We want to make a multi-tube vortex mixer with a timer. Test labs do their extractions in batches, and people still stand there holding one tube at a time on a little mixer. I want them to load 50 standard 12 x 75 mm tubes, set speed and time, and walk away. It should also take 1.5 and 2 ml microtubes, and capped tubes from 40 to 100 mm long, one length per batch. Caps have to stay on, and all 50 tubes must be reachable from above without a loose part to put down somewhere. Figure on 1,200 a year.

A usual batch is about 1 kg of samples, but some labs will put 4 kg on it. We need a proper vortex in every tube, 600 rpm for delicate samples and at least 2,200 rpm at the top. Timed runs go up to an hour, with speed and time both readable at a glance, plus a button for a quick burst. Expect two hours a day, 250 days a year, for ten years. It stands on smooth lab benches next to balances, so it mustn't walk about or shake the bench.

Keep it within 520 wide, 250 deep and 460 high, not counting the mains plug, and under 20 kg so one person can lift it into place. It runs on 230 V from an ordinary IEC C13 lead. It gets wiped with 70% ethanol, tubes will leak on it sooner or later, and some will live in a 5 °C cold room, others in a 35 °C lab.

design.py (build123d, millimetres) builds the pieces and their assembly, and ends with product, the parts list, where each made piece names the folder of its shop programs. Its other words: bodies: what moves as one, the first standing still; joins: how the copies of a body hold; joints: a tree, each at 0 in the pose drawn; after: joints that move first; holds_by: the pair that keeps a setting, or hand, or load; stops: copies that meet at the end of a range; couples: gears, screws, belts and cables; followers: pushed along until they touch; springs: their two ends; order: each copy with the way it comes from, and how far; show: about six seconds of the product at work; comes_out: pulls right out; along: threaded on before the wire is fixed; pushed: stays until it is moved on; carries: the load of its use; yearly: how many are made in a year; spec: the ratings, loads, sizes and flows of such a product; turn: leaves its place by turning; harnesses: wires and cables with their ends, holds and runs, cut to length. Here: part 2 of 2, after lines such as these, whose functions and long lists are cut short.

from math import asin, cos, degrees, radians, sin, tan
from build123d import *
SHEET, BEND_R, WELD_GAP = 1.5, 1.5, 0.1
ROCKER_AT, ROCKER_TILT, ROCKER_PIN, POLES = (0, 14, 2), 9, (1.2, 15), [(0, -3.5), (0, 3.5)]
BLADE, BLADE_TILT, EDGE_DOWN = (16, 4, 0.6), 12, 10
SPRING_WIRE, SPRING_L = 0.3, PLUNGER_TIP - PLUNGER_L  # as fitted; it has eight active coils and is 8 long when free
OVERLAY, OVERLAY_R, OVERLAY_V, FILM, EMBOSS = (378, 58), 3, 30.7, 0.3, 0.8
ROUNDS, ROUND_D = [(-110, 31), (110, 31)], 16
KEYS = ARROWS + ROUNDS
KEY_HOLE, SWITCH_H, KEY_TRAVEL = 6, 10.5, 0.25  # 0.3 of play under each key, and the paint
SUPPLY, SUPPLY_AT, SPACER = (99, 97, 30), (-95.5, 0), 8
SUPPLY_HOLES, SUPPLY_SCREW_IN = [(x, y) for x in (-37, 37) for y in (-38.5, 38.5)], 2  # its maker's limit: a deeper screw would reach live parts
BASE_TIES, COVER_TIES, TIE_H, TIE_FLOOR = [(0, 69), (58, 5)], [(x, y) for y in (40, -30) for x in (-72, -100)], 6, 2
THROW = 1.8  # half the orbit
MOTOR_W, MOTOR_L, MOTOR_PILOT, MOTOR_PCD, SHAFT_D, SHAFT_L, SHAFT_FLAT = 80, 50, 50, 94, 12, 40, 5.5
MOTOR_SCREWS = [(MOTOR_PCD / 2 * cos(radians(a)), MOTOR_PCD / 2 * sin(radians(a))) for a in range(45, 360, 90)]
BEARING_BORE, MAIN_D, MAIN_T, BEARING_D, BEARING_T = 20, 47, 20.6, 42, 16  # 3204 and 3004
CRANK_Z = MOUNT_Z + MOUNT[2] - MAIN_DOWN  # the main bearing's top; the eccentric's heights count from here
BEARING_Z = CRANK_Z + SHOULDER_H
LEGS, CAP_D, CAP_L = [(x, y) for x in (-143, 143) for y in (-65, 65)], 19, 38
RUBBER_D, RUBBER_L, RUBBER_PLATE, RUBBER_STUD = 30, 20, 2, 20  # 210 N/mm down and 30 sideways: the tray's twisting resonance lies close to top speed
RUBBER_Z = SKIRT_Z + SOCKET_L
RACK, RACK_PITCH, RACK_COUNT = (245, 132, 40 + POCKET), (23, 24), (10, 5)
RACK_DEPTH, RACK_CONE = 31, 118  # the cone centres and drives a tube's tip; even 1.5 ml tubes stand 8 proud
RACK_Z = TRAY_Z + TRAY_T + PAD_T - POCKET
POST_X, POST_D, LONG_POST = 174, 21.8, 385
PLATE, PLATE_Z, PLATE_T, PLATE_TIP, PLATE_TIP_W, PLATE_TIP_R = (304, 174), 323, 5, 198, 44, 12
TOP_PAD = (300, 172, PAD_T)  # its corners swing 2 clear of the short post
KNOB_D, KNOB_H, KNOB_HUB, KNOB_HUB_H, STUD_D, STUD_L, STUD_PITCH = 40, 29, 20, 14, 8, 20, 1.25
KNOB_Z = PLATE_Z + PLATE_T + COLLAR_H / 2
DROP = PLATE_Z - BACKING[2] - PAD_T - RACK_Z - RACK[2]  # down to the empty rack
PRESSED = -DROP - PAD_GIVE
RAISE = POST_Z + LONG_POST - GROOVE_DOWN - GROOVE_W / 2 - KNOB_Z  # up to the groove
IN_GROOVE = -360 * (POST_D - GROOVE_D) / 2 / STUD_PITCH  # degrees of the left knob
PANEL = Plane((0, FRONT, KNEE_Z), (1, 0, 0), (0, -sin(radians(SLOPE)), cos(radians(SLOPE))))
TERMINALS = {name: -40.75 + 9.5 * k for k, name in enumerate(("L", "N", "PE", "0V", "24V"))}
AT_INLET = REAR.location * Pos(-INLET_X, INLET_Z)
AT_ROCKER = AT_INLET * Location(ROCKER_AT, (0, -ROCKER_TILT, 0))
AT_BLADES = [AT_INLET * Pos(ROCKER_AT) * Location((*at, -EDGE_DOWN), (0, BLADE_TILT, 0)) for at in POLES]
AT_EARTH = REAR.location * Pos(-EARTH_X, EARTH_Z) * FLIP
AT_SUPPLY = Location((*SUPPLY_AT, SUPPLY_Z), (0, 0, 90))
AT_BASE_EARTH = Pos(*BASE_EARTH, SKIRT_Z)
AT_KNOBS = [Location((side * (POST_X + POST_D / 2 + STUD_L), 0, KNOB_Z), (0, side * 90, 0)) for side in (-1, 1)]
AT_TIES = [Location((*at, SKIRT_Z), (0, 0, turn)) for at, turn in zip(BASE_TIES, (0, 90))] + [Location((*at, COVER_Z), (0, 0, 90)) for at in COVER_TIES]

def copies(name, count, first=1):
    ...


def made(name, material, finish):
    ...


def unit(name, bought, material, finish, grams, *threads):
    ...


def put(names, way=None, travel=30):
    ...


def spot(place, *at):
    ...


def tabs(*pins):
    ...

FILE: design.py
def terminals(*pins):
    places = {pin: spot(AT_SUPPLY, SUPPLY[0] / 2 - 8, TERMINALS[pin], 17) for pin in pins}
    return {"on": "Power supply-1", "by": "fork", "at": places[pins[0]], "out": AFT, "pins": places}


def tie(number, radius, along):
    return {"tie": f"Tie mount-{number}", "at": spot(AT_TIES[number - 1], 0, 0, TIE_H + radius), "along": along}


ABOVE, BELOW, LEFT, RIGHT, FORE, AFT = (0, 0, 1), (0, 0, -1), (-1, 0, 0), (1, 0, 0), (0, -1, 0), (0, 1, 0)
OUT, IN = tuple(PANEL.z_dir), tuple(-PANEL.z_dir)
MOTOR = "brushless DC motor 24 V 60 W, 3000 rpm, 80 flange, with Hall sensors and built-in driver (PWM, enable, tacho)"
INLET = "IEC appliance inlet with switch and fuse, C14, 10 A, snap-in, 1.5 mm, rocker 3 N"  # fitted with a 5 x 20 fuse, T2A
KNOB = "star knob 40, six lobes, M8x20 stud with nylon drag patch"  # the patch keeps it from rolling out of the groove or shaking loose
MAIN_BEARING = "double-row angular contact ball bearing 3204-2RS C3, 20 x 47 x 20.6"
PIN_BEARING = "double-row angular contact ball bearing 3004-2RS C3, 20 x 42 x 16"
RUBBER = "bonded rubber-metal mount 30 x 20, 55 Shore A, two studs M8x20"
SWITCH = "tactile switch 6 x 6 x 10.5, through-hole, 1.6 N"
DISPLAY = "LED display, four digits 14.2 mm, red, common cathode, 2 V 20 mA"
LOCKED = [("Set screw-1", "Eccentric-1"), *[(screw, "Counterweight-1") for screw in copies("Weight screw", 2)],  # threadlocker
          *[(screw, "Power supply-1") for screw in copies("Supply screw", 4)],
          *[(screw, "Bearing holder-1") for screw in copies("Holder screw", 4)], *zip(copies("Leg screw", 4), copies("Leg cap", 4)),
          *zip(copies("Leg plate", 8), copies("Leg socket", 4) + copies("Leg cap", 4))]
SWITCH_INSIDE = copies("Rocker spring", 2) + copies("Rocker plunger", 2) + copies("Contact blade", 2)
SLEEVES = ["Long sleeve-1", "Short sleeve-1"]
FRONT_HOLE = [THROW + RACK_PITCH[0] / 2, -2 * RACK_PITCH[1], RACK_Z + RACK[2]]
PLATE_EDGE = [0, -TOP_PAD[1] / 2, PLATE_Z + PLATE_T / 2]
CLAMP = 100  # N on the tubes' caps, pressed on firmly
DRAG = 150  # N mm, of a knob's patch
KEY_NAMES = ["speed up", "speed down", "time up", "time down", "short mix", "start"]

product = {
    "name": "Multi-tube vortex mixer with timer",
    "yearly": 1200,
    "pieces": {
        **made("Base plate", "mild steel S235", "zinc steel"),
        **made("Foot", "rubber NBR", "black rubber"),
        **made("Housing", "steel DC01", "white paint"),
        **made("Left wall", "steel DC01", "white paint"),
        **made("Right wall", "steel DC01", "white paint"),
        **made("Spill ring", "rubber EPDM", "black rubber"),
        **made("Supply cover", "aluminium 5052-H32", "aluminium"),
        **made("Overlay", "PET", "#d9764a plastic"),
        **made("Display filter", "PET", "clear red"),
        **made("Lamp filter", "PET", "clear red"),
        **made("Control board", "FR4", "green"),
        **made("Pillar", "free-cutting steel 11SMnPb30", "zinc steel"),
        **made("Motor plate", "mild steel S235", "zinc steel"),
        **made("Eccentric", "steel C45", "blackened steel"),
        **made("Counterweight", "mild steel S235", "zinc steel"),
        **made("Bearing holder", "aluminium 6061-T6", "aluminium"),
        **made("Leg socket", "aluminium 6061-T6", "aluminium"),
        **made("Leg cap", "aluminium 6061-T6", "aluminium"),
        **made("Tray", "aluminium 5052-H32", "black paint"),
        **made("Tray pad", "foam", "#5e5e5c foam"),
        **made("Top pad", "foam", "#5e5e5c foam"),
        **made("Rack", "foam", "#48494c foam"),
        **made("Rack base", "aluminium 5052-H32", "aluminium"),
        **made("Long post", "stainless steel 303", "polished stainless steel"),
        **made("Short post", "stainless steel 303", "polished stainless steel"),
        **made("Top plate", "aluminium 6061-T6", "#1d2026 anodised"),
        **made("Collar", "aluminium 6061-T6", "#1d2026 anodised"),
        **made("Long sleeve", "acetal (POM)", "black plastic"),
        **made("Short sleeve", "acetal (POM)", "black plastic"),
        **made("Pad backing", "ABS", "black plastic"),
        **unit("Motor", MOTOR, "aluminium", "black paint", 900, *[(False, 5, 0.8, [x, y, 0], [x, y, -10]) for x, y in MOTOR_SCREWS]),
        **unit("Motor shaft", MOTOR, "steel", "steel", 50),
        **unit("Power supply", "enclosed power supply 24 V 75 W, 3.2 A, 99 x 97 x 30", "aluminium", "aluminium", 260,
               *[(False, 3, 0.5, [x, y, 0], [x, y, SUPPLY_SCREW_IN + 1]) for x, y in SUPPLY_HOLES]),
        **unit("Mains inlet", INLET, "pa6", "black plastic", 27),
        **unit("Rocker", INLET, "pc", "red plastic", 1.5),
        **unit("Rocker spring", INLET, "spring steel", "steel", 0.04),
        **unit("Rocker plunger", INLET, "pom", "white plastic", 0.04),
        **unit("Contact blade", INLET, "brass", "silver", 0.4),
        **unit("Star knob", KNOB, "pa6, glass-filled", "black plastic", 20),
        **unit("Knob stud", KNOB, "zinc steel", "zinc steel", 16, (True, STUD_D, STUD_PITCH, [0, 0, 0], [0, 0, -STUD_L])),
        **unit("Key switch", SWITCH, "pa6", "black plastic", 0.25),
        **unit("Key button", SWITCH, "pom", "grey plastic", 0.1),
        **unit("Display", DISPLAY, "pc", "#5a1a20 plastic", 7),
        **unit("LED digits", DISPLAY, "epoxy", "#e0605c plastic", 1),
        **unit("Toothed washer", "toothed lock washer DIN 6798 A 4.3", "spring steel", "zinc steel", 0.14),
        **unit("Supply spacer", "aluminium round spacer M3 x 8, plain, outside 6", "aluminium", "aluminium", 0.44),
        **unit("Rack stop", "stainless steel round spacer M5 x 20, plain, outside 10", "stainless steel 303", "polished stainless steel", 8.9),
        **unit("Tie mount", "screw-fixed cable tie mount 15 x 10, M4", "pa6", "white plastic", 0.7),
        **unit("Main inner ring", MAIN_BEARING, "bearing steel", "steel", 45),
        **unit("Main outer ring", MAIN_BEARING, "bearing steel", "steel", 115),
        **unit("Bearing inner ring", PIN_BEARING, "bearing steel", "steel", 27),
        **unit("Bearing outer ring", PIN_BEARING, "bearing steel", "steel", 63),
        **unit("Leg plate", RUBBER, "zinc steel", "zinc steel", 17.5, (True, 8, 1.25, [0, 0, 0], [0, 0, -RUBBER_STUD])),
        **unit("Leg rubber", RUBBER, "rubber, 55 shore a", "black rubber", 13),
        **unit("Shaft circlip", "shaft circlip DIN 471 20 x 1.2, groove 19 x 1.3", "spring steel", "blackened spring steel", 1.3),
        **unit("Bore circlip", "bore circlip DIN 472 47 x 1.75, groove 49.5 x 1.85", "spring steel", "blackened spring steel", 6.1),
        **{name: {"bought": size} for name, size in {
            "Foot bolt": "ISO4017 M8x12", "Clinch nut": "CLINCH M4", "Housing screw": "ISO7380 M4x16", "Standoff": "STANDOFF M3x10",
            "Board screw": "ISO4762 M3x6", "Earth screw": "ISO4762 M4x10", "Earth stud": "STUD M4x12", "Earth nut": "ISO4032 M4",
            "Supply screw": "ISO4762 M3x20", "Cover screw": "ISO7380 M4x8", "Cover nut": "CLINCH M4", "Tie screw": "ISO7380 M4x8",
            "Base screw": "ISO4762 M6x20", "Pillar screw": "ISO4762 M6x40", "Motor screw": "ISO4762 M5x35", "Set screw": "ISO4026 M5x8",
            "Weight screw": "ISO10642 M4x12", "Leg screw": "ISO7380 M6x12", "Holder screw": "ISO7380 M5x30", "Post screw": "ISO7380 M8x25",
            "Collar screw": "ISO10642 M4x12"}.items()},
    },
    "bodies": {
        "frame": ["Base plate-1"],
        "rotor": ["Motor shaft-1", "Eccentric-1", "Set screw-1", "Counterweight-1", *copies("Weight screw", 2), "Main inner ring-1",
                  "Bearing inner ring-1", *copies("Shaft circlip", 2)],
        "tray": ["Tray-1", "Bearing holder-1", "Bearing outer ring-1", *copies("Leg plate", 4, 5), *copies("Leg cap", 4), *copies("Leg screw", 4),
                 *copies("Holder screw", 4), *copies("Rack stop", 4), "Tray pad-1", "Rack base-1", "Rack-1"],
        "top": ["Top plate-1", *copies("Collar", 2), *SLEEVES, *copies("Collar screw", 6), "Pad backing-1", "Top pad-1"],
        "left knob": ["Star knob-1", "Knob stud-1"],
        "right knob": ["Star knob-2", "Knob stud-2"],
        "rocker": ["Rocker-1", *copies("Rocker spring", 2)],
        "plungers": copies("Rocker plunger", 2),
        "blades": copies("Contact blade", 2),
        **{name: [button] for name, button in zip(KEY_NAMES, copies("Key button", 6))},
    },
    "joins": [
        *[[wall, "Housing-1", "weld"] for wall in ("Left wall-1", "Right wall-1")],  # TIG, ground flush
        *[[part, "Housing-1", "press"] for part in copies("Clinch nut", 6) + copies("Standoff", 7) + ["Earth stud-1"]],
        ["Mains inlet-1", "Housing-1", "snap"],
        *[[nut, "Supply cover-1", "press"] for nut in copies("Cover nut", 4)],
        ["Spill ring-1", "Housing-1", "glue"],  # self-adhesive
        ["Overlay-1", "Housing-1", "glue"],
        *[[pane, "Overlay-1", "glue"] for pane in copies("Display filter", 2) + copies("Lamp filter", 2)],
        *[[part, "Control board-1", "solder"] for part in copies("Display", 2) + copies("Key switch", 6)],
        *[[f"Foot-{k}", f"Foot bolt-{k}", "overmould"] for k in range(1, 5)],
        *[[screw, part, "glue"] for screw, part in LOCKED],  # the screws of motor, pillars, sockets, cover and posts take threadlocker too
        ["Main outer ring-1", "Motor plate-1", "press"],
        ["Bearing outer ring-1", "Bearing holder-1", "press"],  # with retaining compound, for the aluminium grows when warm
        *[[clip, "Eccentric-1", "snap"] for clip in copies("Shaft circlip", 2)],
        ["Bore circlip-1", "Motor plate-1", "snap"],
        *[[*pair, "press"] for pair in zip(SLEEVES, copies("Collar", 2))],
        ["Tray pad-1", "Tray-1", "press"],
        ["Rack-1", "Rack base-1", "glue"],
        ["Rack base-1", "Tray pad-1", "glue"],
        ["Pad backing-1", "Top plate-1", "glue"],  # elastic double-sided tape
        ["Top pad-1", "Pad backing-1", "glue"],
    ],
    "joints": [
        {"name": "motor", "type": "hinge", "on": "frame", "moves": "rotor", "at": [0, 0, CRANK_Z - MAIN_T / 2], "axis": ABOVE},
        {"name": "orbit", "type": "hinge", "on": "rotor", "moves": "tray", "at": [THROW, 0, BEARING_Z + BEARING_T / 2], "axis": ABOVE},
        {"name": "plate", "type": "turn-slide", "on": "frame", "moves": "top", "at": [-POST_X, 0, KNOB_Z], "axis": ABOVE,
         "range": {"slide": [PRESSED, RAISE], "turn": [-180, 180]}, "after": {"left knob": 360, "right knob": 360, "plate.slide": RAISE}, "comes_out": True,
         "holds_by": ["Knob stud-1", "Long post-1"]},
        {"name": "left knob", "type": "screw", "on": "top", "moves": "left knob", "at": spot(AT_KNOBS[0]), "axis": LEFT, "pitch": STUD_PITCH,
         "range": [IN_GROOVE, 3600], "after": {"plate.slide": RAISE}, "comes_out": True},  # below 0 its stud is in the groove
        {"name": "right knob", "type": "screw", "on": "top", "moves": "right knob", "at": spot(AT_KNOBS[1]), "axis": RIGHT, "pitch": STUD_PITCH,
         "range": [0, 3600], "comes_out": True},
        {"name": "mains", "type": "hinge", "on": "frame", "moves": "rocker", "at": spot(AT_ROCKER), "axis": ABOVE, "range": [0, 2 * ROCKER_TILT]},
        {"name": "blades", "type": "hinge", "on": "frame", "moves": "blades", "at": spot(AT_BLADES[0]), "axis": BELOW, "range": [0, 2 * BLADE_TILT]},
        {"name": "plungers", "type": "slide", "on": "rocker", "moves": "plungers", "at": spot(AT_ROCKER, *POLES[0], -SPRING_L),
         "axis": tuple(Plane(AT_ROCKER).z_dir), "range": [0, 1]},
        # Each button is pressed through the overlay, whose key flexes with it
        *[{"name": name, "type": "slide", "on": "frame", "moves": name, "at": spot(PANEL.location, *at), "axis": IN, "range": [0, KEY_TRAVEL]}
          for name, at in zip(KEY_NAMES, KEYS)],
    ],
    "couples": [{"follows": "orbit", "drive": "motor", "ratio": -1, "between": ["Leg plate-5", "Leg rubber-1"]}],  # no gearing: the four rubber mounts' stiffness keeps the tray from turning
    "followers": [{"joint": "blades", "between": ["Contact blade-1", "Rocker-1"], "pushed": True},  # the plungers tip them a little ahead of the stems
                  {"joint": "plungers", "between": ["Rocker plunger-1", "Contact blade-1"], "toward": -1}],
    "springs": [{"copy": f"Leg rubber-{k}", "from": ["frame", [x, y, RUBBER_Z + RUBBER_PLATE]],
                 "to": ["tray", [x + THROW, y, RUBBER_Z + RUBBER_L - RUBBER_PLATE]]} for k, (x, y) in enumerate(LEGS, 1)]
               + [{"copy": f"Rocker spring-{k}", "from": ["rocker", spot(AT_ROCKER, *at)], "to": ["plungers", spot(AT_ROCKER, *at, -SPRING_L)]}
                  for k, at in enumerate(POLES, 1)],
    "stops": [{"joint": "plate.slide", "at": PRESSED, "between": ["Top pad-1", "Rack-1"]}],
    # The mains lead lets the case lie on its back behind the base, where it is wired; the board is plugged in with the case held over the legs
    "harnesses": [
        {"name": "Mains", "after": "Toothed washer-3",
         "ends": {"inlet": tabs("L", "N", "PE"), "switch": tabs("1", "2", "3", "4"),
                  "earth": {"on": "Earth nut-1", "by": "ring M4", "at": spot(AT_EARTH, 0, 0, SHEET + 3.7), "out": BELOW, "row": FORE, "after": "Earth nut-1"},
                  "base": {"on": "Toothed washer-3", "by": "ring M4", "at": spot(AT_BASE_EARTH, 0, 0, 0.5), "out": LEFT, "row": ABOVE},
                  "supply": terminals("L", "N", "PE")},
         "holds": {"split": {"at": [85, 8, 60], "along": FORE}, "branch": {"at": [40, 70, 37], "along": LEFT},
                   "rear": tie(1, 3, LEFT), "bay": tie(2, 3, AFT)},
         "runs": [["inlet", 50, "split"], ["switch", 50, "split"], ["earth", 100, [60, 70, 48], [68, 35, 50], "split"], ["base", 40, "branch"],
                  {"via": ["split", 140, [92, -25, 52], [78, -50, 40], [58, -30, 37], "bay", 75, [57, 50, 37], "branch", 45, "rear"], "cover": "sleeve"},
                  ["rear", 85, [-35, 78, 43], "supply"]],
         "wires": [["L", "inlet.L", "switch.1", "0.75 mm2 brown", 1], ["N", "inlet.N", "switch.3", "0.75 mm2 blue", 1],
                   ["L switched", "switch.2", "supply.L", "0.75 mm2 brown", 1], ["N switched", "switch.4", "supply.N", "0.75 mm2 blue", 1],
                   ["PE", "inlet.PE", "earth.1", "0.75 mm2 green-yellow"], ["PE", "earth.1", "base.1", "0.75 mm2 green-yellow"],
                   ["PE", "base.1", "supply.PE", "0.75 mm2 green-yellow"]]},
        {"name": "24 V", "after": "Toothed washer-3",
         "ends": {"supply": terminals("0V", "24V"), "board": {"board": "Control board-1", "ref": "J1"}},
         "holds": {"roof": {**tie(4, 2, FORE), "after": "@cover"}, "eaves": {**tie(6, 2, FORE), "after": "@cover"}},
         "runs": [["supply", 95, [-92, 82, 68], [-98, 70, 86], "roof"],
                  {"via": ["roof", 70, "eaves", 115, [-104, -55, 85], [-118, -70, 72], [-120, -68, 52], [-106, -64, 47], "board"], "cover": "sleeve"}],
         "wires": [["+24V", "supply.24V", "board.1", "AWG20 red", 3], ["GND", "supply.0V", "board.2", "AWG20 black", 3]]},
        {"name": "Motor lead", "after": "Pillar screw-1",
         "ends": {"motor": {"on": "Motor-1", "by": "lead", "at": [0, MOTOR_W / 2 - 2, 46], "out": AFT, "row": RIGHT, "pitch": 2},
                  "board": {"board": "Control board-1", "ref": "J2"}},
         "holds": {"roof": tie(3, 3, FORE), "eaves": tie(5, 3, FORE)},
         "runs": [{"via": ["motor", 140, [-8, 68, 54], [-35, 80, 72], [-62, 70, 87], "roof", 70, "eaves",
                           120, [-66, -55, 85], [-52, -72, 72], [-68, -66, 58], "board"], "cover": "sleeve"}],
         "wires": [[net, f"motor.{pin}", f"board.{pin}", f"AWG20 {colour}", amps] for pin, (net, colour, amps) in enumerate(
             [("VM", "red", 2.9), ("GND", "black", 2.9), ("PWM", "blue", 0.01), ("EN", "white", 0.01), ("FG", "yellow", 0.01)], 1)]},
    ],
    "order": [
        put("Base plate-1"),
        put(copies("Pillar", 4), ABOVE),
        put(copies("Leg socket", 4), ABOVE),
        put(copies("Base screw", 8), BELOW),
        put(copies("Supply spacer", 4), ABOVE),
        put("Power supply-1", ABOVE),
        put(copies("Supply screw", 4), BELOW),
        {"group": "feet", "steps": [put(copies("Foot bolt", 4)), put(copies("Foot", 4), BELOW)]},
        put("@feet", BELOW),
        put(copies("Tie mount", 2), ABOVE),
        put(copies("Tie screw", 2), ABOVE),
        put("Toothed washer-3", ABOVE),
        put("Earth screw-1", ABOVE),
        {"group": "cover", "steps": [put("Supply cover-1"), put(copies("Cover nut", 4), BELOW), put(copies("Tie mount", 4, 3), ABOVE),
                                     put(copies("Tie screw", 4, 3), ABOVE)]},
        put("@cover", ABOVE, 70),
        put(copies("Cover screw", 2), ABOVE),
        {"group": "drive", "steps": [
            put("Motor plate-1"), put(["Main inner ring-1", "Main outer ring-1"], ABOVE), put("Bore circlip-1", ABOVE),
            put("Eccentric-1", ABOVE, 40), put("Shaft circlip-2", BELOW), put(["Motor-1", "Motor shaft-1"], BELOW, 50), put("Set screw-1", RIGHT),
            put(copies("Motor screw", 4), ABOVE, 40),  # tightened when the shaft has centred the motor
            put("Counterweight-1", LEFT, 50), put(copies("Weight screw", 2), ABOVE)]},
        put("@drive", ABOVE, 100),
        put(copies("Pillar screw", 4), ABOVE, 45),
        put(copies("Leg plate", 8) + copies("Leg rubber", 4), ABOVE),
        put(copies("Leg cap", 4), ABOVE),
        {"group": "panel", "steps": [put("Control board-1"), put(copies("Display", 2) + copies("LED digits", 2), OUT),
                                     put(copies("Key switch", 6) + copies("Key button", 6), OUT)]},
        {"group": "case", "steps": [
            put("Housing-1"), put(copies("Clinch nut", 6), ABOVE, 10), put(copies("Standoff", 7), OUT), put("Earth stud-1", AFT),
            put("Left wall-1", LEFT), put("Right wall-1", RIGHT), put("Overlay-1", OUT), put("Spill ring-1", ABOVE),
            put(copies("Display filter", 2) + copies("Lamp filter", 2), IN),
            put("@panel", IN, 160), put(copies("Board screw", 7), IN),
            put(["Mains inlet-1", "Rocker-1", *SWITCH_INSIDE], AFT, 50),
            *[put(f"{part}-{k}", FORE) for k in (1, 2) for part in ("Toothed washer", "Earth nut")]]},
        put("@case", ABOVE, 130),
        put(copies("Housing screw", 6), BELOW),
        {"group": "bearing", "steps": [put("Bearing holder-1"), put(["Bearing inner ring-1", "Bearing outer ring-1"], BELOW)]},
        put("@bearing", ABOVE),  # it slides on and off the greased pin by hand, so the case can be lifted for service
        put("Shaft circlip-1", ABOVE),
        put("Tray-1", ABOVE),
        put(copies("Rack stop", 4), ABOVE),
        put(copies("Holder screw", 4) + copies("Leg screw", 4), ABOVE, 40),  # the stops' screws are tightened when a rack base has set them
        put(["Long post-1", "Short post-1"], ABOVE, 140),
        put(copies("Post screw", 2), BELOW, 40),  # tightened last, when the collars have set the posts' spacing and the knobs hold them
        {"group": "insert", "steps": [put("Tray pad-1"), put("Rack base-1", ABOVE), put("Rack-1", ABOVE)]},
        put("@insert", ABOVE),
        {"group": "lid", "steps": [put("Top plate-1"), put(copies("Collar", 2), ABOVE), put(copies("Collar screw", 6), BELOW),
                                   put(SLEEVES, BELOW, 70), put("Pad backing-1", BELOW), put("Top pad-1", BELOW)]},
        put("@lid", ABOVE, 130),
        put(["Star knob-1", "Knob stud-1"], LEFT),
        put(["Star knob-2", "Knob stud-2"], RIGHT),
    ],
    "show": [{"move": {"left knob": 360, "right knob": 360}, "seconds": 0.3}, {"move": {"plate.slide": RAISE}, "seconds": 0.4},
             {"move": {"left knob": IN_GROOVE}, "seconds": 0.3}, {"move": {"plate.turn": 70}, "seconds": 0.6},
             {"move": {"plate.turn": 0}, "seconds": 0.6}, {"move": {"left knob": 360}, "seconds": 0.3},
             {"move": {"plate.slide": PRESSED}, "seconds": 0.8}, {"move": {"left knob": 0, "right knob": 0}, "seconds": 0.3},
             {"move": {"start": KEY_TRAVEL}, "seconds": 0.1}, {"light": True, "move": {"start": 0}, "seconds": 0.1},
             {"move": {"motor": 3600}, "seconds": 2.5, "steady": True}],
    "carries": [{"on": ["Tray-1"], "newtons": 45 + CLAMP}],  # 4.5 kg and the top plate's pressure
    "spec": {
        "volts": 230, "watts": 75, "rpm": 2500, "grams": 17200, "range_c": [4, 40], "meets": ["water", "ethanol"],
        "loads": [{"on": "Tray-1", "newtons": 555, "way": AFT, "at": [THROW, 0, RACK_Z + RACK[2] / 2]}],  # 4.5 kg on its orbit at 2500 rpm
        "mates": [["Rack-1", "12x75 hole"]],
        "acts": [
            {"act": "switch on", "joint": "mains", "from": 0, "to": 2 * ROCKER_TILT, "grip": "Rocker-1", "at": spot(AT_INLET, 7, 14, 6), "hold": "Housing-1",
             "by": [*copies("Rocker spring", 2), *zip(copies("Rocker plunger", 2), copies("Contact blade", 2))],
             "curve": [[0, 3.4], [6.5, 2.7], [11.5, -1], [2 * ROCKER_TILT, -1.7]], "source": "worked"},
            {"act": "loosen a knob", "joint": "right knob", "from": 0, "to": 360, "grip": "Star knob-2", "at": spot(AT_KNOBS[1], 0, 0, 20),
             "hold": "Top plate-1", "by": [["Knob stud-2", "Short post-1"], ["Knob stud-2", "Collar-2"], "the nylon patch's drag"],
             "curve": [[0, 1000], [15, 400], [30, DRAG], [360, DRAG]], "source": "worked"},
            # With a hand at each collar it takes 15 N; one hand at the front edge cocks it in its sleeves
            {"act": "raise the plate", "joint": "plate.slide", "from": 0, "to": RAISE, "grip": "Top plate-1", "at": PLATE_EDGE, "hold": "Housing-1",
             "by": ["weight", ["Long sleeve-1", "Long post-1"], ["Short sleeve-1", "Short post-1"]], "curve": [[0, 30], [2, 27], [RAISE, 27]], "source": "worked"},
            {"act": "run the stud into the groove", "joint": "left knob", "from": 360, "to": IN_GROOVE, "grip": "Star knob-1", "at": spot(AT_KNOBS[0], 0, 0, 20),
             "hold": "Top plate-1", "by": [["Knob stud-1", "Long post-1"], "the nylon patch's drag"],
             "curve": [[360, DRAG], [IN_GROOVE + 10, DRAG], [IN_GROOVE, DRAG + 100]], "source": "worked"},
            {"act": "swing the plate aside", "joint": "plate.turn", "from": 0, "to": 90, "grip": "Collar-2", "at": [POST_X, 0, KNOB_Z],
             "hold": "Housing-1", "by": [["Long sleeve-1", "Long post-1"], "friction from the plate's overhanging weight"],
             "curve": [[0, 0.7], [3, 0.5], [90, 0.5]], "source": "worked"},
            {"act": "tube from hole", "mate": "12x75", "from": 0, "to": RACK_DEPTH, "grip": "Rack-1", "at": FRONT_HOLE, "hold": "Rack-1",
             "by": ["the tube's weight"], "curve": [[0, 0.08], [RACK_DEPTH, 0.08]], "source": "worked"},
            {"act": "lower the plate", "joint": "plate.slide", "from": RAISE, "to": -DROP, "grip": "Top plate-1", "at": PLATE_EDGE, "hold": "Housing-1",
             "by": ["weight", ["Long sleeve-1", "Long post-1"], ["Short sleeve-1", "Short post-1"]], "curve": [[RAISE, -11], [-DROP, -11]], "source": "worked"},
            {"act": "press the plate on", "joint": "plate.slide", "from": -DROP, "to": PRESSED, "grip": "Top plate-1", "at": [0, 0, PLATE_Z + PLATE_T],
             "hold": "Housing-1", "by": ["weight", ["Top pad-1", "Rack-1"]],
             "curve": [[-DROP, -15], [PRESSED, CLAMP - 15]], "source": "worked"},
            {"act": "tighten a knob", "joint": "right knob", "from": 360, "to": 0, "grip": "Star knob-2", "at": spot(AT_KNOBS[1], 0, 0, 20),
             "hold": "Top plate-1", "by": [["Knob stud-2", "Short post-1"], ["Knob stud-2", "Collar-2"], "the nylon patch's drag"],
             "curve": [[360, DRAG], [30, DRAG], [15, 550], [0, 1500]], "source": "worked"},
            {"act": "key press", "joint": "start", "from": 0, "to": KEY_TRAVEL, "grip": "Key button-6", "at": spot(PANEL.location, *ROUNDS[1], EMBOSS + FILM),
             "hold": "Housing-1", "by": ["the switch's dome", "the embossed film over it"], "curve": [[0, 1], [0.15, 3.4], [0.2, 2.8], [KEY_TRAVEL, 3.9]], "source": "worked"},
        ],
    },
}
